Our customers build small assembly and test machines, and many of them want to get rid of compressed air. They keep asking for an electric cylinder with a sliding table on top, to push parts, lower probes and press things in after a fast approach. I expect about 1,500 a year. A comparable air slide with valve and sensors costs them around 500 euros, so I'd like to build ours for 250. We're a machine shop with small mills and lathes, and I can put 15,000 euros into tooling for this, no more.

It needs 30 mm of stroke at 50 mm/s, 200 N continuously and 400 N for short pushes, at the front face or at tooling on top of the table. The table carries 8 kg lying level or 2 kg upright, and has to stand a tipping load of 9.9 N m. It should come back to the same place within 0.02 mm. When the machine cuts the supply it must hold against 200 N. They have 24 V, 36 W in steady work and 3 A at the peak, and want RS485, two inputs and two outputs, all in one cable, with no separate drive in the cabinet. Dust protection is IP40.

Retracted, it has to fit in 140 x 55 x 55 mm including the start of the cable, and weigh under 650 g. The hole patterns are fixed by their brackets, all M4: the base on 24 across by 30 along with 4 mm of screw engagement, the table top on 25 across by 40 along, and the front face on 20 x 20 round the line of thrust. Each pattern also needs a hole and a slot for 3 mm dowels.

## Design

## What the brief comes down to

The space is short for a motor, a screw, a brake and a drive in one row. The hard load is not thrust alone but thrust at tooling on top of the table, which tips the guide. A cut supply must also leave the slide locked.

## Getting the stroke into 140 mm

| Option | At the brief's limits | Result |
|---|---|---|
| Motor in line behind the screw | The 21 mm motor no longer overlaps the screw: 127 + 21 = 148 mm, before a coupling | Too long |
| Motor beside the screw, with a belt | 24 mm bearings, a 25 mm motor and three 2 mm walls take all 55 mm of width | No width left for a cable outlet on the flank, and a belt to tension |
| Hollow rotor round the screw | 127 mm long | Chosen |
| 2 mm lead | 200 N needs 200 x 2 / (2π x 0.8) = 80 N mm; a 25 mm motor gives 50 | Too weak |
| 1 mm lead | 40 N mm | Chosen |
| Rail fixed to the body, block moving | The 80 mm rail would cross the seam behind the 64 mm housing | Ties a removable cover into the guide |
| Block fixed, rail moving | The block sits wholly on the housing | Chosen |

The motor turns a ball nut. The screw does not turn; it travels with the table and retracts into the hollow shaft.

## Torque on a 1 mm lead

At 80% efficiency the motor's 0.05 N m gives 0.05 x 2π x 0.8 / 0.001 = 251 N, and its 0.1 N m peak gives 503 N. The speed is 50 turns a second, or 3,000 rpm. Starting the rotor and 8 kg at 2,000 mm/s² takes about 0.038 N m, an estimate still to be tested.

The screw is 6 x 1 and ground, for the repeatability. The magnet ring is 14.2 mm across in a 14.8 mm stator bore, so the air gap is 0.3 mm. Locknut and thrust bearings can pass over that magnet.

## The thrust path

A matched pair of angular contact bearings, 15 x 24 x 5, takes thrust both ways with its preload ground in. The 14 mm nut sits in the shaft and lies 8.5 mm inside the pair, which saves that length. A push ends on a shoulder in the housing; a pull ends in the front cap's M25 x 0.75 thread. A 10 x 19 x 5 bearing behind the motor floats against a wave washer.

A rod end fixes the screw to the front plate. Its flats have 0.4 mm of play in the plate's pocket, so the screw can centre itself before the bolt is tightened.

## Carrying the table

The table top is 32 mm above the thrust line, so 400 N there tips the guide with 12.8 N m. A size 9 ball guide with one long block bears 18.6 N m. It is a standard bought unit, which suits the price better than a pair of crossed-roller rails set by hand.

The block's threads face down and the motor housing's bore lies just below, so no screw can reach them through the housing. The block is therefore screwed to a separate seat first, and the seat is screwed down from above. The seat's pocket leaves 1 mm of housing over the 25 mm bores. That keeps the height at 48 mm; the wall's stiffness under the guide is still to be worked out.

## Holding, homing and stopping

The spring brake holds 0.06 x 2π / 0.001 = 377 N, without counting friction. It hangs on the incoming feed, ahead of a blocking diode, so the turning motor cannot keep it open.

The encoder knows the angle within one turn. After each loss of supply the slide retracts slowly against a rubber ring to find which turn it is on.

Two rubber pads end the outward stroke. An overrun at 50 mm/s and 200 N should peak near 650 N, an estimate to be tested. At 20.5 mm above the screw that is 13.3 N m, within the guide's 18.6. With the brief's 9.9 N m tipping the same way it is 23.2, so the guide must be larger; pads soft enough to prevent that would run out of their 3 mm of travel.

## Drive and cable

The brake, encoder board and drive board follow the shaft into the rear cover. The bridge chip gives part of its heat to the cover's end wall through a soft pad.

One 6.5 mm cable with eight cores enters a box on the flank and leaves forward along the body, so it adds no width. A 14-way lead joins box and drive, with three 1 A wires for each pole of the supply. Nothing is wired to the table.

## Materials and processes at 1,500 a year

A die-casting tool for the housing could use up the tooling money. Extrusion dies are cheap and leave facing, bores, pockets and threads to our machines.

| Pieces | Material | Process and what it asks |
|---|---|---|
| Motor housing, rear cover | 6063-T6 | Extruded and machined; one constant outline |
| Table | 6061-T6 | Extruded and machined; stock on the lands, skimmed after anodising |
| Front plate, end cover, guide seat, end shield, encoder mount, cable box | 6061-T6 | Milled; related fits in one set-up |
| Front cap | 6061-T6 | Turned; thread and clamping face in one chucking |
| Rotor shaft | 42CrMo4 | Turned; bearing and nut seats ground in one holding |
| Nut ring, collar, locknut | 11SMnPb30 | Turned |
| Rod end | Stainless 303 | Turned, flats milled |
| Brake hub | C45 | From square bar, corners turned off |
| Magnet cup | Brass C360 | Turned |
| Light window; strain relief | PC; TPU | Moulded, the relief over the cable |
| Buffers; dust ring | NBR; felt | Die cut from sheet |
| Three boards | FR4 | Etched and soldered |

Motor, ball screw, guide, brake and bearings are bought.

## Assembly and service

1. Bond in the stator. Build the spindle on the bench, with the screw and nut in it, and push it in from the front.
2. Press on the rear bearing, then fit cap, rod end and end shield.
3. Add hub, brake, encoder mount, magnet and boards, plug in the wires and close the rear cover.
4. Screw the block to its seat and the seat to the housing. Run in the rail with the table, then fit end cover, front plate and rod bolt.
5. Fit cable, board and link lead into the cable box, plug the lead into the drive board through the cover's opening, and screw the box on.

A damaged cable comes off with the box. Two of the rear cover's screws are in the base, so where the machine's plate reaches under them, opening the drive means taking the cylinder off.

## Check against the brief

| Target | Verdict |
|---|---|
| 30 mm stroke, 50 mm/s | Met: 1 mm of overtravel at each end; 3,000 rpm |
| 200 N, 400 N | The torque is enough by calculation: 251 and 503 N. Continuous duty isn't shown until the motor's heat is worked out. A 400 N push at the table top pries on the plate's top edge and puts about 400 x 31.2 / 2.9 / 2 = 2,150 N on each M4 plate screw; their preload must be set to keep that joint closed, and the joint and the motor's heating are to be tested |
| 8 kg level, 2 kg upright | Met with the load centred on its holes: at full stroke 78 N x 18 mm = 1.4 N m on the guide, against 18.6; upright, 20 N on a motor that gives 251 N and a brake that holds 377 N |
| 9.9 N m | Met alone, against 18.6. 400 N at the table top that tips the same way makes 22.7 N m in all, too much for this guide. The larger guide that an overrun calls for must carry this too |
| 0.02 mm | To be tested |
| Hold 200 N unpowered | Met: 377 N |
| 24 V, 36 W, 3 A | Rated work needs 200 x 0.05 / 0.8 = 12.5 W at the shaft; total draw to be tested. The link wires have no margin at 3 A, so the link needs more supply ways or a stronger connector |
| RS485, two inputs, two outputs, one cable, drive inside | Provided for, with eight cores and the drive inside; the circuits are to be tested |
| IP40 | To be tested; a felt ring wipes the screw |
| 140 x 55 x 55 mm | Met: 127 x 50 x 48, with the cable leaving forward |
| 650 g | 540 g estimated; to be weighed |
| M4 patterns and dowels | Met: 24 x 30, 25 x 40 and 20 x 20, each with a hole and a slot; the base has 6.5 mm of thread against 4 |
| 250 euros to build, 15,000 for tooling | Not costed: parts, hours, dies and moulds must be priced before release; extrusions, die-cut rubber and standard bought units serve both |

Two more points are open. The slide must home after every loss of supply. The gap between front plate and nose closes with full thrust, so the cylinder belongs in a guarded machine. The buyer must still be asked whether his customers' machines have that guard and leave room to home.

design.py (build123d, millimetres) builds the pieces and their assembly, and ends with product, the parts list, where each made piece names the folder of its shop programs. Its other words: bodies: what moves as one, the first standing still; joins: how the copies of a body hold; joints: a tree, each at 0 in the pose drawn; flexible: thin and springy; stops: copies that meet at the end of a range; couples: gears, screws, belts and cables; cables: drawn only; order: each copy with the way it comes from, and how far; show: about six seconds of the product at work; stands: false if it is held, hung or bolted down; mounted: what a wall, door or bench holds; carries: the load of its use; yearly: how many are made in a year; spec: the ratings, loads, sizes and flows of such a product; drives: what moves each axis; tools: tool points with their payload; unit: two parts of one bought reducer or screw. Part 1 of 2:

FILE: design.py
"""Miniature table-type electric cylinder, size 35: 30 mm stroke, 1 mm lead, with brake and built-in drive.

A hollow servo rotor turns a ball nut. The screw travels, and pushes the front plate and the table along a ball guide.
Pieces on the rod line are built with z along the stroke, y up, and z = 0 at their front face.
"""
import math

from build123d import *


def four(x, y, about=(0, 0)):
    """The corners of an x by y pattern."""
    return [(about[0] + i * x / 2, about[1] + j * y / 2) for i, j in ((1, 1), (-1, 1), (-1, -1), (1, -1))]


def pair(x, y):
    """Two places, x apart, at height y."""
    return [(-x / 2, y), (x / 2, y)]


def oblong(x, y, r, about=(0, 0)):
    """A rectangle as corners (x, y, radius), anticlockwise."""
    return [(*p, r) for p in four(x, y, about)]


def mirrored(places):
    """The same places, seen from behind."""
    return [(-x, y) for x, y in places]


def symmetric(half):
    """A whole outline from its right half, which runs upward."""
    return half + [(-x, *rest) for x, *rest in reversed(half)]


def bevelled(width, low, high, foot, head):
    """A rectangle with chamfers at its foot and its head."""
    w = width / 2
    return symmetric([(w - foot, low), (w, low + foot), (w, high - head), (w - head, high)])


def corner_notch(at, r, corner, lip=0):
    """An open pocket of radius r round a screw head at a corner, with chamfered lips."""
    i, j = (math.copysign(1, v) for v in at)
    x, y, (w, h) = abs(at[0]) - r, abs(at[1]) - r, corner
    wall = [(x - 2 * lip, h + lip), (x, h - lip), (x, y, r), (w - lip, y), (w + lip, y - 2 * lip)] if lip else [(x, h), (x, y, r), (w, y)]
    points = [(wall[0][0], h + r), *wall, (w + r, wall[-1][1]), (w + r, h + r)]
    return [(i * u, j * v, *rest) for u, v, *rest in points][::int(i * j)]


def steps(*rows, start=0):
    """A turned contour (radius, z) from rows (diameter, length, chamfer in front, chamfer behind). A bore's chamfers are negative."""
    points, z = [], start
    for d, length, front, rear in ((*row, 0, 0)[:4] for row in rows):
        points += [(d / 2 - front, z)] * bool(front) + [(d / 2, z - abs(front))]
        z -= length
        points += [(d / 2, z + abs(rear))] + [(d / 2 - rear, z)] * bool(rear)
    return points


# ---- Ratings
STROKE, OVERTRAVEL, LEAD = 30, 1, 1
THRUST, PEAK_THRUST, SPEED, PAYLOAD = 200, 400, 50, 8
MOMENT = 9.9  # N m on the guide

# ---- Fits, threads and edges
PRESS, SLIP, BOND = 0.01, 0.02, 0.04
SEAM_EDGE, EDGE, LEAD_IN = 0.2, 0.3, 0.5
PITCH = {2: 0.4, 2.5: 0.45, 3: 0.5, 4: 0.7, 5: 0.8}
FINE = {14: 0.5, 15: 0.5, 25: 0.75}
THREAD_START, THREAD_MOUTH = 0.5, 0.2
CLEAR = {2: 2.2, 2.5: 2.7, 3: 3.2, 4: 4.3, 5: 5.5}
CAP_HEADS = {2: (3.8, 1.5), 2.5: (4.5, 2), 3: (5.5, 2.5), 4: (7, 3)}  # ISO 4762: head, key
SUNK_HEAD, SUNK_KEYS = 2.24, {2: 1.3, 2.5: 1.5, 3: 2}  # ISO 10642
BUTTON_HEADS = {2.5: (4.7, 1.4), 3: (5.7, 1.65)}  # ISO 7380: head, height
POINT, PILOT_OVER = 0.3, 0.6  # a drill's cone over its diameter; its depth past a reamer

# ---- Body
BODY_W, BODY_H, BODY_CHAMFER, AXIS = 35, 32.5, 1.5, 16
BAND_W, BAND_DEPTH = 13, 0.5
BODY_X, HOUSING_L, COVER_L = -15, 64, 48
SEAM_X = BODY_X - HOUSING_L
BODY_TOP = BODY_H - AXIS


def body_section(base=0, top=0):
    """The extruded outline, with stock on base and top."""
    w, c, b = BODY_W / 2, BODY_CHAMFER, BAND_W / 2
    return symmetric([(w - c - base, -AXIS - base), (w, c - AXIS), (w, -b), (w - BAND_DEPTH, BAND_DEPTH - b),
                      (w - BAND_DEPTH, b - BAND_DEPTH), (w, b), (w, BODY_TOP - c), (w - c - top, BODY_TOP + top)])


BASE_RELIEF = 0.3  # the rear cover stays off the mounting plane
COVER_SECTION = body_section(-BASE_RELIEF)

# ---- Mounting faces: ISO M4 threads, and a hole and a slot for ISO 2338 3 mm dowels
DOWEL, DOWEL_DEPTH, SLOT_L = 3, 3.2, 4
BASE_ROWS, BASE_PITCH, BASE_FIRST, BASE_THREAD = 24, 30, 14.5, 6.5
BASE_HOLES = four(BASE_ROWS, BASE_PITCH, (0, -BASE_FIRST - BASE_PITCH / 2))
BASE_DOWELS = pair(BASE_ROWS, -BASE_FIRST - BASE_PITCH / 2)
BASE_FACE = Plane((0, -AXIS, 0), x_dir=(1, 0, 0), z_dir=(0, -1, 0))
TOP_FACE = Plane((0, BODY_TOP, 0), x_dir=(-1, 0, 0), z_dir=(0, 1, 0))
FAR_FACE = Plane((BODY_W / 2 - BAND_DEPTH, 0, 0), x_dir=(0, 1, 0), z_dir=(1, 0, 0))


def rear_face(length):
    return Plane((0, 0, -length), x_dir=(-1, 0, 0), z_dir=(0, 0, -1))


# ---- Front plate
HEIGHT, LAND_RISE = 48, 0.5
TABLE_RISE = HEIGHT - AXIS
PLATE_W, PLATE_T, PLATE_FOOT, PLATE_CHAMFER = 34, 10.5, 2.5, 1.5
PLATE_TOP = TABLE_RISE - LAND_RISE
PLATE_OUTLINE = bevelled(PLATE_W, PLATE_FOOT - AXIS, PLATE_TOP, PLATE_CHAMFER, PLATE_CHAMFER)
TOOL_PITCH = 20
TOOL_HOLES, TOOL_DOWELS = four(TOOL_PITCH, TOOL_PITCH), pair(TOOL_PITCH, 0)
RECESS_D, RECESS_DEPTH = 13, 4
ROD_FLATS, ROD_PLAY, ROD_SEAT_L = 9, 0.4, 3  # the seat keys the rod end by its flats, and its play lets the screw centre itself
ROD_SEAT = oblong(13, ROD_FLATS + ROD_PLAY, 3)
PLATE_SCREW_SPAN, PLATE_SCREW_DROP, PLATE_THREAD = 27, 3.7, 8.5
PLATE_SCREWS = pair(PLATE_SCREW_SPAN, TABLE_RISE - PLATE_SCREW_DROP)
NOTCH_R, NOTCH_DEPTH, NOTCH_LIP = 4, 5.5, 0.6
PLATE_NOTCHES = [corner_notch(at, NOTCH_R, (PLATE_W / 2, PLATE_TOP), NOTCH_LIP) for at in PLATE_SCREWS]
PLATE_PIN_DROP, PLATE_PIN_L, PLATE_PIN_IN, PLATE_PIN_HOLE = 9, 8, 5, 3.5
PLATE_PINS = pair(PLATE_SCREW_SPAN, TABLE_RISE - PLATE_PIN_DROP)

# ---- Guide: size 9 miniature rail with one long block (MGN9H)
RAIL_W, RAIL_H, RAIL_L, RAIL_PITCH, RAIL_WEB, RAIL_X = 9, 6.5, 80, 20, 3, -52
BLOCK_W, BLOCK_H, BLOCK_L, BLOCK_STEEL, BLOCK_X, GUIDE_H = 20, 8, 39.9, 29.9, -36, 10
BLOCK_HOLES, BLOCK_THREAD = four(16, 15), 3
RAIL_HOLES = [((k - 1.5) * RAIL_PITCH, 0) for k in range(4)]

# ---- Guide seat: a channel sunk in the housing's top, with two gusseted stop lugs; its origin is under the block's middle
SEAT_W, SEAT_T, SEAT_FLOOR, SEAT_SUNK, SEAT_R, SEAT_FRONT, SEAT_REAR, SEAT_PLAY = 29.5, 5, 2.5, 3, 3.5, 19.5, -23, 0.2
SEAT_OUTLINE = [(SEAT_FRONT, SEAT_W / 2, SEAT_R), (SEAT_REAR, SEAT_W / 2), (SEAT_REAR, -SEAT_W / 2), (SEAT_FRONT, -SEAT_W / 2, SEAT_R)]
LUG_T, LUG_H, LUG_GAP, GUSSET_L, GUSSET_GAP = 2.9, 5, 10, 7, 22
BED_REAR, BED_PLAY = SEAT_REAR + LUG_T, 0.3
LUG_BLOCK = four(GUSSET_L, SEAT_W, (SEAT_REAR + GUSSET_L / 2, 0))
LUG_ROOM = oblong(4.6, GUSSET_GAP, 1.6, (BED_REAR + 2.3, 0))
BLOCK_BED = oblong(48, BLOCK_W + BED_PLAY, SEAT_R, (BED_REAR + 24, BED_PLAY / 2))  # the near wall is the datum: the block is pressed to it, then screwed down
BLOCK_HEAD_D, BLOCK_HEAD_SUNK, HEAD_ROOM_D, HEAD_ROOM_DEPTH = 6.2, 1, 5.5, 0.9
SEAT_ROWS, SEAT_THREAD, SEAT_PIN, SEAT_PIN_L, SEAT_PIN_IN = 25, 5.8, 2.5, 8, 3.2
SEAT_SCREWS, SEAT_PINS = four(26, SEAT_ROWS), [(0, s * SEAT_ROWS / 2) for s in (-1, 1)]
SEAT_PIN_HOLE = SEAT_PIN + PRESS  # 0.01 in 25 leaves guide and screw parallel within 0.012 over the stroke
SEAT_Z = BODY_H - SEAT_SUNK
BLOCK_Z = SEAT_Z + SEAT_FLOOR
RAIL_Z = BLOCK_Z + GUIDE_H
SEAT_POCKET = oblong(SEAT_W + SEAT_PLAY, SEAT_FRONT - SEAT_REAR + SEAT_R + SEAT_PLAY, SEAT_R, (0, BLOCK_X - BODY_X + (SEAT_FRONT + SEAT_REAR - SEAT_R) / 2))
POCKET_SCREWS, POCKET_PINS, POCKET_HEADS = ([(y, BLOCK_X - BODY_X + x) for x, y in places] for places in (SEAT_SCREWS, SEAT_PINS, BLOCK_HOLES))

# ---- Table; its origin is at the level of the lands
TABLE_L, TABLE_W, TABLE_H, LAND_W = 82.5, PLATE_W, 14.5, 9
CHANNEL_W, CHANNEL_ROOF, SKIRT_GAP, SKIRT_H = 21, 7, 30.4, 3
LUG_WAY_L, LUG_WAY_H = 47.5, 6.5  # the channel is widened where the stop lugs run
LUG_WAY = oblong(SKIRT_GAP, 2 * LUG_WAY_L, SEAT_R, (0, -TABLE_L))
RAIL_ROOF, RAIL_BED_W, RAIL_THREAD = HEIGHT - RAIL_Z, RAIL_W + 0.05, 3.9
LOAD_ROWS, LOAD_PITCH, LOAD_MIDDLE, LOAD_THREAD = 25, 40, 37.5, 5
LOAD_HOLES, LOAD_DOWELS = four(LOAD_ROWS, LOAD_PITCH, (0, -LOAD_MIDDLE)), pair(-LOAD_ROWS, -LOAD_MIDDLE)
BED_HOLES = [(0, RAIL_X + PLATE_T + x) for x, _ in RAIL_HOLES]
LAND_FACE = Plane((0, 0, 0), x_dir=(-1, 0, 0), z_dir=(0, 1, 0))
BED_FACE = Plane((0, -RAIL_ROOF, 0), x_dir=(1, 0, 0), z_dir=(0, -1, 0))
SKIRT_FACE = BED_FACE.offset(TABLE_H - RAIL_ROOF)
TABLE_SCREWS, TABLE_PINS = pair(PLATE_SCREW_SPAN, -PLATE_SCREW_DROP), pair(PLATE_SCREW_SPAN, -PLATE_PIN_DROP)
TABLE_END_X = -PLATE_T - TABLE_L


def table_section(stock=0):
    """The extruded outline; stock is left on the lands for skimming."""
    w, edge = TABLE_W / 2, TABLE_W / 2 - PLATE_CHAMFER
    return symmetric([(CHANNEL_W / 2, -CHANNEL_ROOF, 0.5), (CHANNEL_W / 2, SKIRT_H - TABLE_H, 0.5), (SKIRT_GAP / 2, SKIRT_H - TABLE_H, 0.4),
                      (SKIRT_GAP / 2, -TABLE_H, 0.4), (w, -TABLE_H, 0.4), (w, -LAND_RISE - PLATE_CHAMFER), (edge, -LAND_RISE),
                      (edge, stock), (edge - LAND_W, stock), (edge - LAND_W, -LAND_RISE)])


# ---- End cover of the table, with the buffers of the outward stop
END_W, END_T, END_DROP, END_CHAMFER = 33, 3.5, 0.2, 2
END_OUTLINE = bevelled(END_W, -TABLE_H, -END_DROP, LEAD_IN, END_CHAMFER)
END_SCREWS, END_THREAD = pair(24, -4.8), 7.5
# Two pads of 80 Shore A take 0.6 J in 1.9 of their 3 of travel. An overrun at 50 mm/s and 200 N ends at 650 N: 13 N m on a guide that bears 18.6.
BUFFER_W, BUFFER_H, BUFFER_T, BUFFER_IN, BUFFER_SPAN, BULGE = 9, 6, 5, 2, 19.8, 0.7
BUFFER_OUTLINE, BUFFERS = oblong(BUFFER_W, BUFFER_H, 1.5), pair(BUFFER_SPAN, BUFFER_H / 2 - TABLE_H)
BUFFER_POCKETS = [oblong(BUFFER_W + 2 * BULGE, 2 * (BUFFER_H + BULGE), 2.2, (x, -TABLE_H)) for x, _ in BUFFERS]

# ---- Front cap: the 25 h7 nose, which is also the lid of the thrust bearings
NOSE_D, NOSE_L = 25, 2
CAP_X = BODY_X + NOSE_L
CAP_L, CAP_PILOT, CAP_RELIEF, CAP_THREAD, CAP_SLEEVE_D = 23, 3, 2, 6, 23.6
RING_D, RING_BORE, RING_T, RING_IN = 17.5, 12.5, 2.5, 1  # buffer ring of the inward stop
FELT_D, FELT_BORE, FELT_T, WELL_L, LIP_D, LIP_T = 12.5, 5.2, 1.5, 11.5, 6.6, 1
CAP_PINS, CAP_PIN_D, CAP_PIN_DEPTH = [(0, 10.6), (0, -10.6)], 2, 2  # for a face spanner

# ---- Bearings: a matched 71802 pair, back to back, takes the thrust; its preload is ground in, and the locknut closes it. A 6800 floats behind the motor
THRUST_BORE, THRUST_D, THRUST_W, THRUST_RELIEF_D, SHOULDER_D = 15, 24, 5, 21.6, 21
TAIL_BORE, TAIL_D, TAIL_W, TAIL_X, WAVE_GAP, WAVE_FREE = 10, 19, 5, -77.5, 1, 1.5
JOURNAL_FIT = 0.002  # j5, a light press: the thin rings keep their preload and play, and the nut's seat under them its size
THRUST_X = CAP_X - CAP_L
CAP_OUTSIDE = steps((NOSE_D - PRESS, CAP_PILOT, EDGE), (CAP_SLEEVE_D, CAP_RELIEF), (NOSE_D, CAP_THREAD, 0, THREAD_START),
                    (CAP_SLEEVE_D, CAP_L - CAP_PILOT - CAP_RELIEF - CAP_THREAD, 0, EDGE))
CAP_WELL = steps((RING_D + BOND, RING_IN, -EDGE), (FELT_D + BOND, WELL_L - RING_IN, -EDGE))
CAP_HOLLOW = steps((SHOULDER_D, CAP_L - WELL_L - LIP_T, 0, -EDGE), start=-WELL_L - LIP_T)

# ---- Frameless motor
STATOR_D, STATOR_BORE, STACK_L, WINDING_D, WINDING_L, STACK_X = 25, 14.8, 15, 23.8, 3, -57
MAGNET_D, MAGNET_BORE, MAGNET_L = 14.2, 12, 16  # locknut and bearings pass over it
MAGNET_X = STACK_X + (MAGNET_L - STACK_L) / 2
WIRE_R, WIRE_WAY_W, WIRE_WAY_R = 11.3, 5, 10.4
WIRE_WAY = oblong(WIRE_WAY_W, 10, 1.6, (0, WIRE_WAY_R + 5))
SIDE_WAY = [(y, -x, r) for x, y, r in WIRE_WAY]

# ---- Bores of the motor housing
PILOT_L, HOUSING_THREAD, WINDING_ROOM_D, WINDING_ROOM_L = 2, 11, 24.2, 4
THRUST_DEPTH, STATOR_DEPTH = BODY_X - THRUST_X + 2 * THRUST_W, STACK_X - SEAM_X
CORE_D, THRUST_SEAT_L = NOSE_D - FINE[NOSE_D], 2 * THRUST_W + 1  # the bearings clear the thread's core, and a chamfer leads them into their seat
CORE_DEPTH, CORE_STEP = THRUST_DEPTH - THRUST_SEAT_L, (CORE_D - THRUST_D) / 2
HOUSING_BORE = steps((NOSE_D + SLIP, PILOT_L, -EDGE), (NOSE_D, HOUSING_THREAD - PILOT_L), (CORE_D, CORE_DEPTH - HOUSING_THREAD), (THRUST_D, THRUST_SEAT_L, -CORE_STEP),
                     (SHOULDER_D, HOUSING_L - THRUST_DEPTH - STATOR_DEPTH - WINDING_ROOM_L), (WINDING_ROOM_D, WINDING_ROOM_L),
                     (STATOR_D, STATOR_DEPTH, 0, -LEAD_IN))

# ---- Ball screw 6 x 1 with a cylindrical nut, and its rod end
SCREW_D, SCREW_L, STUD_L, SCREW_TAIL_THREAD = 6, 58, 5, 7
BALL_D, BALL_CIRCLE = 0.8, 6.2
STUD_KEY, STUD_KEY_DEPTH = 2, 2.5  # a key through the hollow rod end holds the screw while the rod end is tightened
NUT_D, NUT_L, KEYWAY_DEPTH, KEY_PLAY = 12, 14, 1, 0.1  # the set screw is only a key: it stops short of the floor, and leaves the nut centred
TAIL_WASHER = (7, 3.2, 0.5)  # ISO 7089 M3; keeps the screw in the nut while the table is off
ROD_D, ROD_L, ROD_FLAT_L, ROD_THREAD = 11.5, 14, 5, 7.8
ROD_X = ROD_SEAT_L - PLATE_T
SCREW_X = ROD_X - ROD_L
ROD_OUTSIDE = steps((ROD_D, ROD_L, EDGE, LEAD_IN))

# ---- Hollow rotor shaft and what sits on it
SHAFT_X, SHAFT_L, SHAFT_D, SHAFT_BORE, SHAFT_HOLLOW = -26.5, 77, 17.5, 8, 57
NUT_RING_D, NUT_RING_L, NUT_RING_BORE, NUT_RING_THREAD, NUT_RING_CORE = 14, 4, 6.8, 5.25, 6  # the full thread reaches past the ring
NUT_RING_PINS, NUT_RING_PIN_D = pair(10, 0), 1.5
COLLAR_L, LOCKNUT_D, LOCKNUT_L, LOCKNUT_FLATS = 2, 19.5, 4, 18
JOURNAL_L, TAIL_JOURNAL_L, RELIEF_D, RELIEF_L = 11, 7.5, 13.6, 1.5
STUB_D, HUB_SHOULDER_D, FLAT_DEPTH, FLAT_L = 5, 9, 0.6, 6
HUB_X, HUB_D, HUB_L, HUB_SQUARE, HUB_SCREW_AT, HUB_TAPER = -91, 9.8, 8.5, 8, 3.5, 1.2  # the taper runs onto the flats, and finds the disc
HUB_SCREW_FACE = Plane((0, 0, -HUB_SCREW_AT), x_dir=(-1, 1, 0), z_dir=(1, 1, 0)).offset(HUB_D / 2)  # on a corner, where the wall is thickest
CORNER_UP = Rot(0, 0, 45)
NUT_SCREW_AT = 7.5
NUT_X, COLLAR_X = SHAFT_X - NUT_RING_L, THRUST_X - 2 * THRUST_W
LOCKNUT_X = COLLAR_X - COLLAR_L
SHAFT_THREAD = (THRUST_X - JOURNAL_L - RELIEF_L - SHAFT_X, LOCKNUT_X - LOCKNUT_L - SHAFT_X)
FLAT_AT = HUB_X - HUB_SCREW_AT - SHAFT_X
SHAFT_OUTSIDE = steps((SHAFT_D, SHAFT_X - THRUST_X, EDGE), (THRUST_BORE + JOURNAL_FIT, JOURNAL_L, 0, EDGE), (RELIEF_D, RELIEF_L),
                      (THRUST_BORE, SHAFT_THREAD[0] - SHAFT_THREAD[1], 0, THREAD_START), (RELIEF_D, LOCKNUT_X - LOCKNUT_L - MAGNET_X),
                      (MAGNET_BORE - BOND, MAGNET_X - TAIL_X, 0, EDGE), (TAIL_BORE + JOURNAL_FIT, TAIL_JOURNAL_L, 0, EDGE),
                      (HUB_SHOULDER_D, TAIL_X - TAIL_JOURNAL_L - HUB_X), (STUB_D - SLIP, HUB_X - SHAFT_X + SHAFT_L, 0, EDGE))
NUT_SEAT = steps((NUT_D, NUT_RING_L + NUT_L - NUT_RING_CORE, -EDGE), start=-NUT_RING_CORE)
SHAFT_INSIDE = [*steps((NUT_RING_D, NUT_RING_THREAD), (NUT_RING_D - FINE[NUT_RING_D], NUT_RING_CORE - NUT_RING_THREAD)), *NUT_SEAT,
                (SHAFT_BORE / 2, -NUT_RING_L - NUT_L), (SHAFT_BORE / 2, -SHAFT_HOLLOW), (0, -SHAFT_HOLLOW - POINT * SHAFT_BORE), (0, -SHAFT_L)]
NUT_RING_OUTSIDE, NUT_RING_INSIDE = steps((NUT_RING_D, NUT_RING_L, EDGE, THREAD_START)), steps((NUT_RING_BORE, NUT_RING_L))
COLLAR_OUTSIDE, COLLAR_INSIDE = steps((SHAFT_D, COLLAR_L)), steps((THRUST_BORE + 0.05, COLLAR_L, -EDGE))
LOCKNUT_OUTSIDE, LOCKNUT_INSIDE = steps((LOCKNUT_D, LOCKNUT_L, EDGE, EDGE)), steps((THRUST_BORE, LOCKNUT_L))
HUB_OUTSIDE, HUB_INSIDE = steps((HUB_D, HUB_L, EDGE, HUB_TAPER)), steps((STUB_D, HUB_L, -EDGE))

# ---- End shield and rear cover
ROOM_W, ROOM_H, ROOM_R, ROOM_RIDGE, COVER_FLOOR = 29, 28, 5.5, 1, 2


def room(play=0):
    """The ridge in its roof lets the motor's wires pass over the brake, and lets the cover on one way round only."""
    corners = oblong(ROOM_W - play, ROOM_H - play, ROOM_R)
    return [corners[0], (0, (ROOM_H - play) / 2 + ROOM_RIDGE, 20), *corners[1:]]


SHIELD_T, SHIELD_SPIGOT, SHIELD_BORE, SHIELD_PLAY, SHIELD_NOTCH_DEPTH, SHIELD_THREAD = 8, 2.5, 13, 0.06, 4, 7
ROOM, SHIELD_OUTLINE = room(), room(SHIELD_PLAY)
SHIELD_SCREWS = four(22, 21)
SHIELD_NOTCHES = [corner_notch(at, 2.5, (ROOM_W / 2, ROOM_H / 2)) for at in SHIELD_SCREWS]
SHIELD_PINS, SHIELD_PIN, SHIELD_PIN_L, SHIELD_PIN_IN, SHIELD_PIN_HOLE = [(-12.6, -7.4)], 2, 6, 3.5, 2.8
TAIL_DEPTH = SEAM_X + SHIELD_SPIGOT - TAIL_X + TAIL_W + WAVE_GAP
# The cover's screws are in the base and the far flank, where the table never hides them: face, places, wall and thread.
COVER_SCREW_AT, COVER_SCREW_L = 5.2, 6
COVER_SCREWS = [(face, pair(span, -COVER_SCREW_AT), wall, COVER_SCREW_L - wall + 1.6 * PITCH[2]) for face, span, wall in (
    (BASE_FACE.offset(-BASE_RELIEF), 13, AXIS - BASE_RELIEF - (ROOM_H - SHIELD_PLAY) / 2), (FAR_FACE, 7, BODY_W / 2 - BAND_DEPTH - (ROOM_W - SHIELD_PLAY) / 2))]

# ---- Brake, 26 x 14: its coil sits in a pilot in the end shield, which takes its heat
BRAKE_D, BRAKE_L, BRAKE_BORE, BRAKE_PILOT, BRAKE_SUNK, BRAKE_PCD, BRAKE_TURN, BRAKE_THREAD = 26, 14, 11, 13, 1, 22, 35, 3.7
BRAKE_PLATE, DISC_D, DISC_T, DISC_PLAY, SQUARE_PLAY = 1.5, 17, 2, 0.1, 0.1
COIL_L = BRAKE_L - 2 * BRAKE_PLATE - DISC_T - 3 * DISC_PLAY
BRAKE_X = SEAM_X - SHIELD_T + BRAKE_SUNK
DISC_X = BRAKE_X - COIL_L - BRAKE_PLATE - 2 * DISC_PLAY
BRAKE_SCREWS = [(BRAKE_PCD / 2 * math.cos(a), BRAKE_PCD / 2 * math.sin(a)) for a in (math.radians(BRAKE_TURN + 120 * k) for k in range(3))]
BRAKE_WIRE_R = 11.5

# ---- Encoder and the stack of boards
BOARD_W, BOARD_H, BOARD_R = 28, 27, 5
MOUNT_T, MOUNT_BORE, MOUNT_SPIGOT, SHORT_POST, ENCODER_T, ENCODER_HOLE, LONG_POST, BOARD_T = 3, 10.6, 1.2, 6, 1, 2.1, 10, 1.6
POSTS, POST_FLATS, POST_STUD, POST_THREAD = four(17.6, 22), 3.5, 3, 4
MOUNT_X = BRAKE_X - BRAKE_L
ENCODER_X = MOUNT_X - MOUNT_T - SHORT_POST - ENCODER_T
DRIVE_X = ENCODER_X - LONG_POST - BOARD_T
DRIVE_OUTLINE = oblong(BOARD_W, BOARD_H, BOARD_R)
PLUG_WAY_W, PLUG_WAY_R = 10.6, 8.9  # the motor's plug is drawn back through this notch, with the boards in place
ENCODER_OUTLINE = [(BOARD_W / 2, -2), (WIRE_WAY_R, -2, 1), (WIRE_WAY_R, 2, 1), (BOARD_W / 2, 2), DRIVE_OUTLINE[0], (PLUG_WAY_W / 2, BOARD_H / 2),
                   (PLUG_WAY_W / 2, PLUG_WAY_R, 1), (-PLUG_WAY_W / 2, PLUG_WAY_R, 1), (-PLUG_WAY_W / 2, BOARD_H / 2), *DRIVE_OUTLINE[1:]]
CUP_D, CUP_GRIP, CUP_WEB, CUP_VENT, TARGET_D, TARGET_T = 7.8, 3.5, 1, 4, 6, 2.5
CUP_L, CUP_X = CUP_GRIP + CUP_WEB + TARGET_T, SHAFT_X - SHAFT_L + CUP_GRIP
CUP_OUTSIDE = steps((CUP_D, CUP_L, EDGE, EDGE))
CUP_SOCKET, CUP_NEST = steps((STUB_D + SLIP, CUP_GRIP, -EDGE)), steps((TARGET_D + BOND, TARGET_T, 0, -EDGE), start=TARGET_T - CUP_L)
BRIDGE_AT, BRIDGE_SIZE, PAD_T = (0, 3.7), (9.7, 4.4, 1.2), 3
MOTOR_SOCKET_AT, BRAKE_SOCKET_AT = (0, WIRE_R), (BRAKE_WIRE_R, 0)
MOTOR_SOCKET, MOTOR_PLUG, MOTOR_MATED = (10, 3.8, 6), (9.5, 3.8, 6.5), 8.1  # JST EH, 3 ways
BRAKE_SOCKET, BRAKE_PLUG, SH_MATED = (4, 2.9, 4.25), (3, 2.8, 5), 6.25  # JST SH, 2 ways
LINK_SOCKET, LINK_PLUG, LINK_WAYS = (16, 2.9, 4.25), (15, 2.8, 5), 14  # JST SH, 14 ways
CABLE_SOCKET, CABLE_PLUG, CABLE_MATED, CABLE_PITCH = (9.9, 5, 6), (9.9, 4.8, 6.5), 8, 2  # JST PHD, 2 x 4 ways
DRIVE_LINK_BACK, STACK_AT, SOCKET_WALL, PLUG_GRIP = -9, (0.5, -4.5), 0.5, 0.04
STACK_SOCKET, STACK_HEADER, STACK_PITCH, STACK_PIN, STACK_PIN_L = (13.1, 3, 4.4), (12.7, 3.4, 5.2), 1.27, 0.4, 3.2  # 2 x 10 ways
LINK_WIRE_D, CORE_WIRE_D, CORE_BOW = 0.6, 1.1, 0.8

# ---- Cable box; its origin is the middle of its seat, z outward
BOX_X, BOX_W, BOX_H, BOX_CHAMFER = -112, 27, 15.5, 1
BOX_Y = BAND_DEPTH - BODY_W / 2
BOX_OUTLINE = bevelled(BOX_W, -BOX_W / 2, BOX_W / 2, BOX_CHAMFER, BOX_CHAMFER)
BOX_SCREWS, BOX_NOTCH_DEPTH, BOX_THREAD = four(22.5, 22.5), 2.5, 4.8
BOX_NOTCHES = [corner_notch(at, 2.3, (BOX_W / 2, BOX_W / 2), 0.8) for at in BOX_SCREWS]
BOX_WALL, BOX_DEPTH, BOX_RELIEF_DEPTH, BOX_ROOM_R = 2, 11, 3, 6
BOX_ROOM_W = BOX_W - 2 * BOX_WALL
BOX_ROOM = oblong(BOX_ROOM_W, BOX_ROOM_W, BOX_ROOM_R)
BOX_RELIEF = symmetric([(BOX_ROOM_W / 2, -10.3, BOX_ROOM_R), (BOX_ROOM_W / 2, 5.7, 3.5)])  # the board lies on the two ledges beside it
BOX_FACE = Plane((BOX_Y, 0, BOX_X - SEAM_X), x_dir=(0, 0, 1), z_dir=(-1, 0, 0))
BOX_SEAT, PORT = oblong(BOX_W + 10.2, BOX_W + 0.2, 1.5, (-5, 0)), oblong(22, 22, 5)  # a finger reaches the link plug through the port
PORT_DEPTH = -BOX_Y - ROOM_W / 2 + 1
WINDOW_D, WINDOW_PLAY, WINDOW_FLANGE, WINDOW_FLANGE_T = 2.5, 0.15, 4.5, 1
WINDOW_L = BOX_H - BOX_DEPTH - BOX_RELIEF_DEPTH
WINDOW_OUTSIDE = steps((WINDOW_D - WINDOW_PLAY, WINDOW_L), (WINDOW_FLANGE, WINDOW_FLANGE_T))
CABLE_BOARD_OUTLINE = [(9.6, 11.2, 4), (-11.2, 11.2, 5.7), (-11.2, -11.2, 5.7), (9.6, -11.2, 4)]
LEDGE_SCREWS, CABLE_BOARD_THREAD = pair(9, 8.4), 3.1
CABLE_BOARD_SCREWS = [(x, -y) for x, y in LEDGE_SCREWS]  # the board lies face down
CABLE_SOCKET_BACK, CABLE_LINK_AT = -6.9, (0, 7.7)

# ---- Cable and strain relief; z = 0 at the box's front wall
CABLE_D, CABLE_L, CABLE_OUT = 6.5, 66, 7
BOOT_D, BOOT_TIP_D, BOOT_L, BOOT_CORE_D = 12.5, 10.5, 14.5, 8.3
RIB_W, GROOVE_W, GROOVES, WEB_W = 1.5, 1, 5, 1.8
NECK_W, NECK_L, FLANGE_W, FLANGE_T = 8, BOX_WALL, 11, 1.5  # the neck grips the wall without play
BOOT_X, CABLE_Y = BOX_X + BOX_W / 2, BOX_Y - CABLE_OUT
BOX_FRONT = Plane((BOX_W / 2, 0, CABLE_OUT), x_dir=(0, 0, -1), z_dir=(1, 0, 0))


def neck_outline(reach):
    return [(reach, NECK_W / 2), (-NECK_W / 2, NECK_W / 2, 3.5), (-NECK_W / 2, -NECK_W / 2, 3.5), (reach, -NECK_W / 2)]


# ======== Features

def outline(corners, plane=Plane.XY):
    """A sketch through corners (x, y) or (x, y, radius)."""
    with BuildSketch(plane) as sketch:
        Polygon(*[c[:2] for c in corners], align=None)
        for x, y, r in (c for c in corners if len(c) > 2 and c[2]):
            fillet(sketch.vertices().sort_by_distance((x, y, 0))[0], r)
    return sketch.sketch


def half_section(outside, inside=None):
    """The sketch of a turned shape, between two contours."""
    inside = inside or [(0, outside[0][1]), (0, outside[-1][1])]
    points = outside + inside[::-1]
    with BuildSketch(Plane.XZ) as sketch:
        Polygon(*[p for p, q in zip(points, points[1:] + points[:1]) if math.dist(p, q) > 1e-6], align=None)
    return sketch.sketch


def bore(face, places, contour):
    """Cuts round holes of one contour into a face."""
    with BuildPart(mode=Mode.PRIVATE) as hole:
        revolve(half_section(contour), Axis.Z)
    add([face.location * Pos(x, y) * hole.part for x, y in places], mode=Mode.SUBTRACT)


def core_depth(size, thread):
    return thread + 1.6 * PITCH[size]


def pilot(d):
    """The drill for a reamer."""
    return round(d - 0.2, 1)


def tapped(face, places, size, thread, flat=False):
    core, depth = size - PITCH[size], core_depth(size, thread)
    bore(face, places, steps((size, thread), (core, depth - thread)) + [(0, -depth - (0 if flat else POINT * core))])


def reamed(face, places, d, depth):
    """A blind dowel hole over its flat-bottomed pilot."""
    bore(face, places, steps((d, depth, -EDGE), (pilot(d), PILOT_OVER)))


def countersunk(face, places, size, depth):
    bore(face, places, steps((CLEAR[size], depth, (CLEAR[size] - SUNK_HEAD * size) / 2)))


def mouths(face, places, size):
    """The chamfers of the user's threads."""
    bore(face, places, steps((size, THREAD_MOUTH, -THREAD_MOUTH)))


def locators(face, places):
    """The user's dowel hole, and the slot that points at it."""
    reamed(face, places[:1], DOWEL + SLIP, DOWEL_DEPTH)
    with BuildSketch(face, mode=Mode.PRIVATE) as slot:
        with Locations(places[1]):
            SlotOverall(SLOT_L, DOWEL + SLIP)
    extrude(slot.sketch, -DOWEL_DEPTH, mode=Mode.SUBTRACT)


def pocket(face, corners, depth):
    extrude(outline(corners, face), depth, dir=-face.z_dir, mode=Mode.SUBTRACT)


def spanner_flats(face, across, length):
    for side in (-1, 1):
        pocket(face, four(2 * across, across, (0, side * across)), length)


def radial(r, z):
    """The face of a set screw that comes from above."""
    return Plane((0, r, z), x_dir=(-1, 0, 0), z_dir=(0, 1, 0))


CENTRE = [(0, 0)]
STANDING = (Align.CENTER, Align.CENTER, Align.MIN)


# ======== Made pieces

def make_motor_housing():
    with BuildPart() as housing:
        extrude(outline(body_section()), -HOUSING_L)
        bore(Plane.XY, CENTRE, HOUSING_BORE)
        tapped(rear_face(HOUSING_L), SHIELD_SCREWS, 2.5, SHIELD_THREAD)
        reamed(rear_face(HOUSING_L), mirrored(SHIELD_PINS), SHIELD_PIN, SHIELD_PIN_IN)  # H7, for a pin of m6
        pocket(TOP_FACE, SEAT_POCKET, SEAT_SUNK)
        floor = TOP_FACE.offset(-SEAT_SUNK)
        tapped(floor, POCKET_SCREWS, 2.5, SEAT_THREAD)
        reamed(floor, POCKET_PINS, SEAT_PIN - SLIP, SEAT_PIN_IN)
        bore(floor, POCKET_HEADS, steps((HEAD_ROOM_D, HEAD_ROOM_DEPTH)))
        tapped(BASE_FACE, BASE_HOLES, 4, BASE_THREAD)
        locators(BASE_FACE, BASE_DOWELS)
    return housing.part


def make_rear_cover():
    with BuildPart() as cover:
        extrude(outline(COVER_SECTION), -COVER_L)
        chamfer(cover.edges().group_by(Axis.Z)[-1] + cover.edges().group_by(Axis.Z)[0], SEAM_EDGE)
        pocket(Plane.XY, ROOM, COVER_L - COVER_FLOOR)
        chamfer(cover.faces().sort_by(Axis.Z)[-1].inner_wires()[0].edges(), EDGE)
        pocket(BOX_FACE.offset(BAND_DEPTH), BOX_SEAT, BAND_DEPTH)
        pocket(BOX_FACE, PORT, PORT_DEPTH)
        tapped(BOX_FACE, BOX_SCREWS, 2, BOX_THREAD)
        for face, places, wall, _ in COVER_SCREWS:
            countersunk(face, places, 2, wall + 1)
    return cover.part


def make_end_shield():
    with BuildPart() as shield:
        extrude(outline(SHIELD_OUTLINE), -SHIELD_T)
        chamfer(shield.edges().group_by(Axis.Z)[0], EDGE)
        revolve(half_section(steps((STATOR_D - SLIP, SHIELD_SPIGOT, EDGE), start=SHIELD_SPIGOT)), Axis.Z)
        bore(Plane.XY.offset(SHIELD_SPIGOT), CENTRE, steps((TAIL_D + PRESS, TAIL_DEPTH, -EDGE), (SHIELD_BORE, SHIELD_T)))
        bore(rear_face(SHIELD_T), CENTRE, steps((BRAKE_D + SLIP, BRAKE_SUNK, -EDGE)))
        reamed(Plane.XY, SHIELD_PINS, SHIELD_PIN + SLIP, SHIELD_PIN_HOLE)
        for notch in SHIELD_NOTCHES:
            pocket(rear_face(SHIELD_T), notch, SHIELD_NOTCH_DEPTH)
        bore(Plane.XY, SHIELD_SCREWS, steps((CLEAR[2.5], SHIELD_T)))
        pocket(Plane.XY.offset(SHIELD_SPIGOT), WIRE_WAY, SHIELD_SPIGOT + SHIELD_T)
        tapped(rear_face(SHIELD_T - BRAKE_SUNK), mirrored(BRAKE_SCREWS), 2, BRAKE_THREAD)
        for face, places, wall, depth in COVER_SCREWS:
            tapped(face.offset(-wall), places, 2, depth)
    return shield.part


def make_front_cap():
    with BuildPart() as cap:
        revolve(half_section(CAP_OUTSIDE, CAP_WELL + steps((LIP_D, LIP_T), start=-WELL_L) + CAP_HOLLOW), Axis.Z)
        bore(Plane.XY, CAP_PINS, steps((CAP_PIN_D, CAP_PIN_DEPTH)) + [(0, -CAP_PIN_DEPTH - POINT * CAP_PIN_D)])
    return cap.part


def make_guide_seat():
    with BuildPart() as seat:
        extrude(outline(SEAT_OUTLINE), SEAT_T)
        top = Plane.XY.offset(SEAT_T)
        extrude(outline(LUG_BLOCK, top), LUG_H)
        pocket(top.offset(LUG_H), four(2 * GUSSET_L, LUG_GAP, (SEAT_REAR, 0)), LUG_H)
        for hollow in (LUG_ROOM, BLOCK_BED):
            pocket(top.offset(LUG_H), hollow, LUG_H + SEAT_T - SEAT_FLOOR)
        bore(top, SEAT_SCREWS, steps((CLEAR[2.5], SEAT_T)))
        bore(top, SEAT_PINS, steps((SEAT_PIN_HOLE, SEAT_T, 0, -EDGE)))
        bore(rear_face(0), BLOCK_HOLES, steps((BLOCK_HEAD_D, BLOCK_HEAD_SUNK), (CLEAR[3], SEAT_FLOOR)))
    return seat.part


def make_table():
    with BuildPart() as table:
        extrude(outline(table_section()), -TABLE_L)
        pocket(Plane.XY, four(RAIL_BED_W, RAIL_H, (0, -RAIL_ROOF - RAIL_H / 2)), TABLE_L)
        pocket(SKIRT_FACE, LUG_WAY, LUG_WAY_H)
        tapped(BED_FACE, BED_HOLES, 3, RAIL_THREAD, flat=True)
        tapped(LAND_FACE, LOAD_HOLES, 4, LOAD_THREAD)
        mouths(LAND_FACE, LOAD_HOLES, 4)
        locators(LAND_FACE, LOAD_DOWELS)
        tapped(Plane.XY, TABLE_SCREWS, 4, PLATE_THREAD)
        reamed(Plane.XY, TABLE_PINS, DOWEL - SLIP, PLATE_PIN_IN)
        tapped(rear_face(TABLE_L), END_SCREWS, 3, END_THREAD)
    return table.part


def make_front_plate():
    with BuildPart() as plate:
        extrude(outline(PLATE_OUTLINE), -PLATE_T)
        for notch in PLATE_NOTCHES:
            pocket(Plane.XY, notch, NOTCH_DEPTH)
        pocket(rear_face(PLATE_T), ROD_SEAT, ROD_SEAT_L)
        chamfer(plate.edges().group_by(Axis.Z)[-1] + plate.edges().group_by(Axis.Z)[0], EDGE)
        bore(Plane.XY, PLATE_SCREWS, steps((CLEAR[4], PLATE_T)))
        bore(Plane.XY, CENTRE, steps((RECESS_D, RECESS_DEPTH, -EDGE), (CLEAR[5], PLATE_T)))
        bore(Plane.XY, TOOL_HOLES, steps((4, PLATE_T, -THREAD_MOUTH)))
        locators(Plane.XY, TOOL_DOWELS)
        reamed(rear_face(PLATE_T), PLATE_PINS, DOWEL + SLIP, PLATE_PIN_HOLE)
    return plate.part


def make_end_cover():
    with BuildPart() as cover:
        extrude(outline(END_OUTLINE), -END_T)
        chamfer(cover.edges().group_by(Axis.Z)[-1] + cover.edges().group_by(Axis.Z)[0], EDGE)
        countersunk(rear_face(END_T), END_SCREWS, 3, END_T)
        for hollow in BUFFER_POCKETS:
            pocket(Plane.XY, hollow, BUFFER_IN)
    return cover.part


def make_cable_box():
    with BuildPart() as box:
        extrude(outline(BOX_OUTLINE), BOX_H)
        chamfer(box.edges().group_by(Axis.Z)[-1], EDGE)
        face, seat = Plane.XY.offset(BOX_H), rear_face(0)
        for notch in BOX_NOTCHES:
            pocket(face, notch, BOX_NOTCH_DEPTH)
        bore(face, BOX_SCREWS, steps((CLEAR[2], BOX_H)))
        bore(face, CENTRE, steps((WINDOW_D, BOX_H)))
        pocket(seat, BOX_ROOM, BOX_DEPTH)
        pocket(seat, BOX_RELIEF, BOX_DEPTH + BOX_RELIEF_DEPTH)
        pocket(BOX_FRONT, neck_outline(CABLE_OUT + 1), BOX_WALL)
        tapped(seat.offset(-BOX_DEPTH), LEDGE_SCREWS, 2, CABLE_BOARD_THREAD, flat=True)
    return box.part


def make_light_window():
    with BuildPart() as window:
        revolve(half_section(WINDOW_OUTSIDE), Axis.Z)
    return window.part


def make_strain_relief():
    with BuildPart() as boot:
        Cone(BOOT_D / 2, BOOT_TIP_D / 2, BOOT_L, align=STANDING)
        for k in range(GROOVES):
            with BuildSketch(Plane.XY.offset(RIB_W + k * (RIB_W + GROOVE_W))):
                Circle(BOOT_D)
                Circle(BOOT_CORE_D / 2, mode=Mode.SUBTRACT)
                Rectangle(WEB_W, 2 * BOOT_D, rotation=90 * k, mode=Mode.SUBTRACT)
            extrude(amount=GROOVE_W, mode=Mode.SUBTRACT)
        extrude(outline(neck_outline(CABLE_OUT)), -NECK_L)
        flange = oblong(CABLE_OUT + NECK_W / 2, FLANGE_W, 2.5, ((CABLE_OUT - NECK_W / 2) / 2, 0))
        extrude(outline(flange, Plane.XY.offset(-NECK_L)), -FLANGE_T)
        Cylinder(CABLE_D / 2, 3 * BOOT_L, mode=Mode.SUBTRACT)
    return boot.part


def make_rotor_shaft():
    with BuildPart() as shaft:
        revolve(half_section(SHAFT_OUTSIDE, SHAFT_INSIDE), Axis.Z)
        pocket(radial(STUB_D / 2, FLAT_AT), four(STUB_D, FLAT_L), FLAT_DEPTH)
        bore(radial(SHAFT_D / 2, -NUT_SCREW_AT), CENTRE, steps((2, SHAFT_D / 2)))
    return shaft.part


def make_nut_ring():
    with BuildPart() as ring:
        revolve(half_section(NUT_RING_OUTSIDE, NUT_RING_INSIDE), Axis.Z)
        bore(Plane.XY, NUT_RING_PINS, steps((NUT_RING_PIN_D, NUT_RING_L)))
    return ring.part


def make_bearing_collar():
    with BuildPart() as collar:
        revolve(half_section(COLLAR_OUTSIDE, COLLAR_INSIDE), Axis.Z)
    return collar.part


def make_locknut():
    with BuildPart() as nut:
        revolve(half_section(LOCKNUT_OUTSIDE, LOCKNUT_INSIDE), Axis.Z)
        Box(2 * LOCKNUT_D, LOCKNUT_FLATS, 3 * LOCKNUT_L, mode=Mode.INTERSECT)
    return nut.part


def make_rod_end():
    with BuildPart() as rod:
        revolve(half_section(ROD_OUTSIDE, steps((4, ROD_L))), Axis.Z)
        tapped(Plane.XY, CENTRE, 5, ROD_THREAD)
        spanner_flats(Plane.XY, ROD_FLATS, ROD_FLAT_L)
    return rod.part


def make_brake_hub():
    with BuildPart() as hub:
        revolve(half_section(HUB_OUTSIDE, HUB_INSIDE), Axis.Z)
        Box(HUB_SQUARE, HUB_SQUARE, 3 * HUB_L, mode=Mode.INTERSECT)
        bore(HUB_SCREW_FACE, CENTRE, steps((2, HUB_D / 2)))
    return hub.part


def make_magnet_cup():
    with BuildPart() as cup:
        revolve(half_section(CUP_OUTSIDE, CUP_SOCKET + steps((CUP_VENT, CUP_WEB), start=-CUP_GRIP) + CUP_NEST), Axis.Z)
    return cup.part


def make_encoder_mount():
    """Centred by a spigot in the brake's outer plate, at the end away from the coil."""
    with BuildPart() as mount:
        extrude(outline(DRIVE_OUTLINE), -MOUNT_T)
        revolve(half_section(steps((BRAKE_PILOT - SLIP, MOUNT_SPIGOT, EDGE), start=MOUNT_SPIGOT)), Axis.Z)
        bore(Plane.XY.offset(MOUNT_SPIGOT), CENTRE, steps((MOUNT_BORE, MOUNT_SPIGOT + MOUNT_T)))
        for way in (WIRE_WAY, SIDE_WAY):
            pocket(Plane.XY, way, MOUNT_T)
        for places, d in ((BRAKE_SCREWS, CLEAR[2]), (POSTS, 2)):
            bore(Plane.XY, places, steps((d, MOUNT_T)))
    return mount.part


def washer(d, hole, t, edge=0):
    with BuildPart() as ring:
        revolve(half_section(steps((d, t, edge, edge), start=t), steps((hole, t), start=t)), Axis.Z)
    return ring.part


def make_buffer_ring():
    return washer(RING_D, RING_BORE, RING_T)


def make_buffer():
    with BuildPart() as pad:
        extrude(outline(BUFFER_OUTLINE), BUFFER_T)
    return pad.part


def make_dust_ring():
    return washer(FELT_D, FELT_BORE, FELT_T)


def bare_board(corners, t, holes, d=CLEAR[2]):
    with BuildPart() as board:
        extrude(outline(corners), t)
        bore(Plane.XY.offset(t), holes, steps((d, t)))
    return board.part


def make_encoder_board():
    return bare_board(ENCODER_OUTLINE, ENCODER_T, POSTS, ENCODER_HOLE)


def make_drive_board():
    return bare_board(DRIVE_OUTLINE, BOARD_T, POSTS)


def make_cable_board():
    return bare_board(CABLE_BOARD_OUTLINE, BOARD_T, CABLE_BOARD_SCREWS)


# ======== Bought units

def make_stator():
    with BuildPart() as stator:
        revolve(half_section(steps((WINDING_D, WINDING_L, LEAD_IN), (STATOR_D - BOND, STACK_L), (WINDING_D, WINDING_L, 0, LEAD_IN), start=WINDING_L),
                             steps((STATOR_BORE + 1, WINDING_L, -1), (STATOR_BORE, STACK_L), (STATOR_BORE + 1, WINDING_L, 0, -1), start=WINDING_L)), Axis.Z)
    return stator.part


def make_rotor_magnet():
    return washer(MAGNET_D, MAGNET_BORE, MAGNET_L, EDGE)


def bearing_rings(hole, d, width, relief=0):
    """The inner ring, and the outer ring with its balls and shields. An angular contact ring is relieved at its front, on top."""
    split, track, ball = hole + 0.32 * (d - hole), (hole + d) / 4, 1.2
    with BuildPart() as inner:
        revolve(half_section(steps((split, width), start=width), steps((hole, width, -EDGE, -EDGE), start=width)), Axis.Z)
        with Locations((0, 0, width / 2)):
            Torus(track, ball + SLIP, mode=Mode.SUBTRACT)
    with BuildPart() as outer:
        revolve(half_section(steps((d, width, EDGE, EDGE), start=width), steps((split + 0.4, width), start=width)), Axis.Z)
        with Locations((0, 0, width / 2)):
            Torus(track, ball)
        if relief:
            bore(Plane.XY.offset(width), CENTRE, steps((relief, width / 2 - ball - 0.1)))
    return inner.part, outer.part


def make_wave_washer():
    """Three waves, at the free height."""
    strip, waves = 0.2, 3
    turns = [2 * math.pi * k / 24 for k in range(24)]
    rims = [Edge.make_spline([(r * math.cos(a), r * math.sin(a), (WAVE_FREE - strip) * (1 - math.cos(waves * a)) / 2) for a in turns], periodic=True)
            for r in (TAIL_D / 2 - 1.7, TAIL_D / 2 - 0.2)]
    with BuildPart() as spring:
        add(Solid.extrude(Face.make_surface_from_curves(*rims), (0, 0, strip)))
    return spring.part

def make_ball_screw():
    with BuildPart() as track:
        with BuildSketch(Plane.XZ):
            with Locations((BALL_CIRCLE / 2, 0)):
                Circle(BALL_D / 2)
        sweep(path=Edge.make_helix(LEAD, LEAD, BALL_CIRCLE / 2), is_frenet=True)
    with BuildPart() as screw:
        revolve(half_section(steps((4, STUD_L, LEAD_IN), (SCREW_D, SCREW_L, EDGE, EDGE), start=STUD_L)), Axis.Z)
        tapped(rear_face(SCREW_L), CENTRE, 3, SCREW_TAIL_THREAD)
        extrude(hexagon(STUD_KEY, STUD_L), -STUD_KEY_DEPTH, mode=Mode.SUBTRACT)
        add([Pos(0, 0, -(k + 1.8) * LEAD) * track.part for k in range(SCREW_L // LEAD)], mode=Mode.SUBTRACT)
    return screw.part


def make_ball_nut():
    with BuildPart() as nut:
        revolve(half_section(steps((NUT_D - PRESS, NUT_L, EDGE, EDGE)), steps((SCREW_D + 0.1, NUT_L))), Axis.Z)
        with BuildSketch(radial(NUT_D / 2, -NUT_L / 2)):
            SlotOverall(10, 2 + SLIP, rotation=90)
        extrude(amount=-KEYWAY_DEPTH, mode=Mode.SUBTRACT)
    return nut.part


def rail_section(play=0):
    """Hangs from its mounting face, with a ball track in each flank."""
    w, track = RAIL_W / 2 + play, 2 - RAIL_H
    return symmetric([(w, -RAIL_H - play), (w, track - 0.8), (w - 0.6, track - 0.3), (w - 0.6, track + 0.3), (w, track + 0.8), (w, -EDGE), (w - EDGE, 0)])


def make_guide_rail():
    with BuildPart() as rail:
        extrude(outline(rail_section(), Plane.YZ), RAIL_L / 2, both=True)
        bore(Plane.XY, RAIL_HOLES, steps((3.5, RAIL_WEB), (6, RAIL_H - RAIL_WEB)))
    return rail.part


def make_guide_block():
    with BuildPart() as block:
        Box(BLOCK_STEEL, BLOCK_W, BLOCK_H, align=STANDING)
        chamfer(block.edges().filter_by(Axis.X), EDGE)
        with Locations((0, 0, 0.7)):  # ball returns and wipers
            Box(BLOCK_L, BLOCK_W - 0.6, BLOCK_H - 1, align=STANDING)
        extrude(outline(rail_section(0.05), Plane.YZ.shift_origin((0, 0, GUIDE_H))), BLOCK_L, both=True, mode=Mode.SUBTRACT)
        bore(rear_face(0), BLOCK_HOLES, steps((3, BLOCK_THREAD + 0.5)))
    return block.part


def make_brake():
    """Coil body, armature, outer plate and three sleeves."""
    with BuildPart() as brake:
        for z, t, hole, edge in ((0, COIL_L, BRAKE_BORE, EDGE), (-COIL_L - DISC_PLAY, BRAKE_PLATE, BRAKE_BORE, 0), (BRAKE_PLATE - BRAKE_L, BRAKE_PLATE, BRAKE_PILOT, 0)):
            revolve(half_section(steps((BRAKE_D, t, edge), start=z), steps((hole, t), start=z)), Axis.Z)
        with BuildSketch():
            with Locations(*BRAKE_SCREWS):
                Circle(1.6)
        extrude(amount=-BRAKE_L)
        bore(Plane.XY, BRAKE_SCREWS, steps((CLEAR[2], BRAKE_L)))
    return brake.part


def make_brake_disc():
    with BuildPart() as disc:
        with BuildSketch():
            Circle(DISC_D / 2)
            Rectangle(HUB_SQUARE + SQUARE_PLAY, HUB_SQUARE + SQUARE_PLAY, mode=Mode.SUBTRACT)
        extrude(amount=-DISC_T)
    return disc.part


def make_cable():
    # The first 66 of a cable of 1 m
    with BuildPart() as cable:
        revolve(half_section(steps((CABLE_D, CABLE_L + NECK_L + FLANGE_T), start=CABLE_L)), Axis.Z)
    return cable.part


def brick(x, y, z):
    with BuildPart() as block:
        Box(x, y, z, align=STANDING)
    return block.part


def connector(shell, housing, mated):
    """A socket that opens along z, and its plug with a key rib."""
    def nose(tight):
        with BuildSketch(Plane.XY.offset(shell[2])) as sketch:
            Rectangle(*(size - 2 * SOCKET_WALL - tight for size in shell[:2]))
            with Locations((0, shell[1] / 2 - SOCKET_WALL)):
                Rectangle(0.8, 0.5)
        return sketch.sketch

    inside = housing[2] + shell[2] - mated
    with BuildPart() as plug:
        with Locations((0, 0, shell[2])):
            Box(*housing[:2], housing[2] - inside, align=STANDING)
        extrude(nose(0), -inside)
    with BuildPart() as socket:
        Box(*shell, align=STANDING)
        extrude(nose(PLUG_GRIP), -inside, mode=Mode.SUBTRACT)
    return socket.part, plug.part


def stack_pins(z):
    with BuildSketch(Plane.XY.offset(z)) as pins:
        with GridLocations(STACK_PITCH, STACK_PITCH, 10, 2):
            Rectangle(STACK_PIN, STACK_PIN)
    return pins.sketch


def make_stacking_header():
    with BuildPart() as header:
        Box(*STACK_HEADER, align=STANDING)
        extrude(stack_pins(STACK_HEADER[2]), STACK_PIN_L)
    return header.part


def make_stacking_socket():
    with BuildPart() as socket:
        Box(*STACK_SOCKET, align=STANDING)
        extrude(stack_pins(STACK_SOCKET[2]), -STACK_PIN_L, mode=Mode.SUBTRACT)
    return socket.part


# ======== Standard parts

def hexagon(flats, z=0):
    with BuildSketch(Plane.XY.offset(z)) as sketch:
        RegularPolygon(flats / 2, 6, major_radius=False)
    return sketch.sketch


def cap_screw(d, length):
    head, key = CAP_HEADS[d]
    with BuildPart() as screw:
        revolve(half_section(steps((head, d, 0.08 * d), (d, length, 0, 0.12 * d), start=d)), Axis.Z)
        extrude(hexagon(key, d), -0.55 * d, mode=Mode.SUBTRACT)
    return screw.part


def sunk_screw(d, length):
    head = (SUNK_HEAD - 1) * d / 2
    with BuildPart() as screw:
        revolve(half_section(steps((d, length, -head, 0.1 * d))), Axis.Z)
        extrude(hexagon(SUNK_KEYS[d]), -0.44 * d, mode=Mode.SUBTRACT)
    return screw.part


def button_screw(d, length):
    head, height = BUTTON_HEADS[d]
    with BuildPart() as screw:
        with BuildSketch(Plane.XZ):
            with BuildLine():
                dome = RadiusArc((head / 2, 0.15 * height), (0.42 * d, height), -d)
                Polyline(dome @ 1, (0, height), (0, 0), (head / 2, 0), dome @ 0)
            make_face()
        revolve(axis=Axis.Z)
        revolve(half_section(steps((d, length, 0, 0.12 * d))), Axis.Z)
        extrude(hexagon(SUNK_KEYS[d], height), -0.35 * d, mode=Mode.SUBTRACT)
    return screw.part


def set_screw(d, length):
    with BuildPart() as screw:
        revolve(half_section(steps((d, length, 0, 0.12 * d))), Axis.Z)
        extrude(hexagon(0.45 * d), -0.4 * length, mode=Mode.SUBTRACT)
    return screw.part


def hex_bolt(d, length, flats, head):
    with BuildPart() as bolt:
        extrude(hexagon(flats), head)
        revolve(half_section([(flats / 2, head), (flats, head - flats / 2 * math.tan(math.radians(30))), (flats, 0)]), Axis.Z, mode=Mode.INTERSECT)
        revolve(half_section(steps((d, length, 0, 0.12 * d))), Axis.Z)
    return bolt.part


def dowel(d, length):
    with BuildPart() as pin:
        revolve(half_section(steps((d, length, 0.1 * d, 0.1 * d), start=length)), Axis.Z)
    return pin.part


def standoff(length):
    with BuildPart() as post:
        extrude(hexagon(POST_FLATS), length)
        revolve(half_section(steps((2, POST_STUD, 0, 0.2))), Axis.Z)
        bore(Plane.XY.offset(length), CENTRE, steps((2, POST_THREAD + 0.5)))
    return post.part


# ======== Places

def forward(x, y=0, up=0):
    """At x, by the rod line, z toward the plate."""
    return Plane((x, y, AXIS + up), x_dir=(0, 1, 0), z_dir=(1, 0, 0)).location


def backward(x, y=0, up=0):
    return forward(x, y, up) * Rot(0, 180, 0)


def downward(x, y, z):
    return Location((x, y, z), (180, 0, 0))


def lying(shell, x, way):
    """A side-entry socket on a board, its back at x."""
    return Plane((x, 0, BOARD_T + shell[1] / 2), x_dir=(0, way, 0), z_dir=(way, 0, 0)).location


AT_BOX = Plane((BOX_X, BOX_Y, AXIS), x_dir=(1, 0, 0), z_dir=(0, -1, 0)).location
AT_CABLE_BOARD = AT_BOX * downward(0, 0, BOX_DEPTH)
AT_DRIVE = forward(DRIVE_X)
AT_MOTOR_SOCKET = forward(DRIVE_X + BOARD_T, *MOTOR_SOCKET_AT)
AT_BRAKE_SOCKET = forward(DRIVE_X + BOARD_T, *BRAKE_SOCKET_AT) * Rot(0, 0, 90)
AT_LINKS = [AT_DRIVE * lying(LINK_SOCKET, DRIVE_LINK_BACK, -1), AT_CABLE_BOARD * Pos(*CABLE_LINK_AT, BOARD_T)]
AT_CABLE_SOCKET = AT_CABLE_BOARD * lying(CABLE_SOCKET, CABLE_SOCKET_BACK, 1)
BACK_TO_BACK = [place(THRUST_X - THRUST_W) for place in (forward, backward)]

if __name__ == "__main__":
    thrust_inner, thrust_outer = bearing_rings(THRUST_BORE, THRUST_D, THRUST_W, THRUST_RELIEF_D)
    tail_inner, tail_outer = bearing_rings(TAIL_BORE, TAIL_D, TAIL_W)
    motor_socket, motor_plug = connector(MOTOR_SOCKET, MOTOR_PLUG, MOTOR_MATED)
    brake_socket, brake_plug = connector(BRAKE_SOCKET, BRAKE_PLUG, SH_MATED)
    link_socket, link_plug = connector(LINK_SOCKET, LINK_PLUG, SH_MATED)
    cable_socket, cable_plug = connector(CABLE_SOCKET, CABLE_PLUG, CABLE_MATED)
    assembly = Compound(children=[
        forward(BODY_X) * make_motor_housing(),  # Motor housing-1
        forward(SEAM_X) * make_rear_cover(),  # Rear cover-1
        forward(SEAM_X) * make_end_shield(),  # End shield-1
        forward(CAP_X) * make_front_cap(),  # Front cap-1
        forward(CAP_X - RING_IN) * make_buffer_ring(),  # Buffer ring-1
        forward(CAP_X - WELL_L) * make_dust_ring(),  # Dust ring-1
        forward(STACK_X) * make_stator(),  # Stator-1
        forward(SEAM_X + SHIELD_PIN_IN - SHIELD_PIN_L, *SHIELD_PINS[0]) * dowel(SHIELD_PIN, SHIELD_PIN_L),  # Shield dowel-1
        *[backward(SEAM_X - SHIELD_T + SHIELD_NOTCH_DEPTH, *at) * cap_screw(2.5, 10) for at in SHIELD_SCREWS],  # Shield screw
        *[forward(SEAM_X) * face.location * Pos(*at) * sunk_screw(2, COVER_SCREW_L) for face, places, *_ in COVER_SCREWS for at in places],  # Cover screw

        forward(SHAFT_X) * make_rotor_shaft(),  # Rotor shaft-1
        forward(MAGNET_X - MAGNET_L) * make_rotor_magnet(),  # Rotor magnet-1
        *[place * thrust_inner for place in BACK_TO_BACK],  # Thrust bearing inner
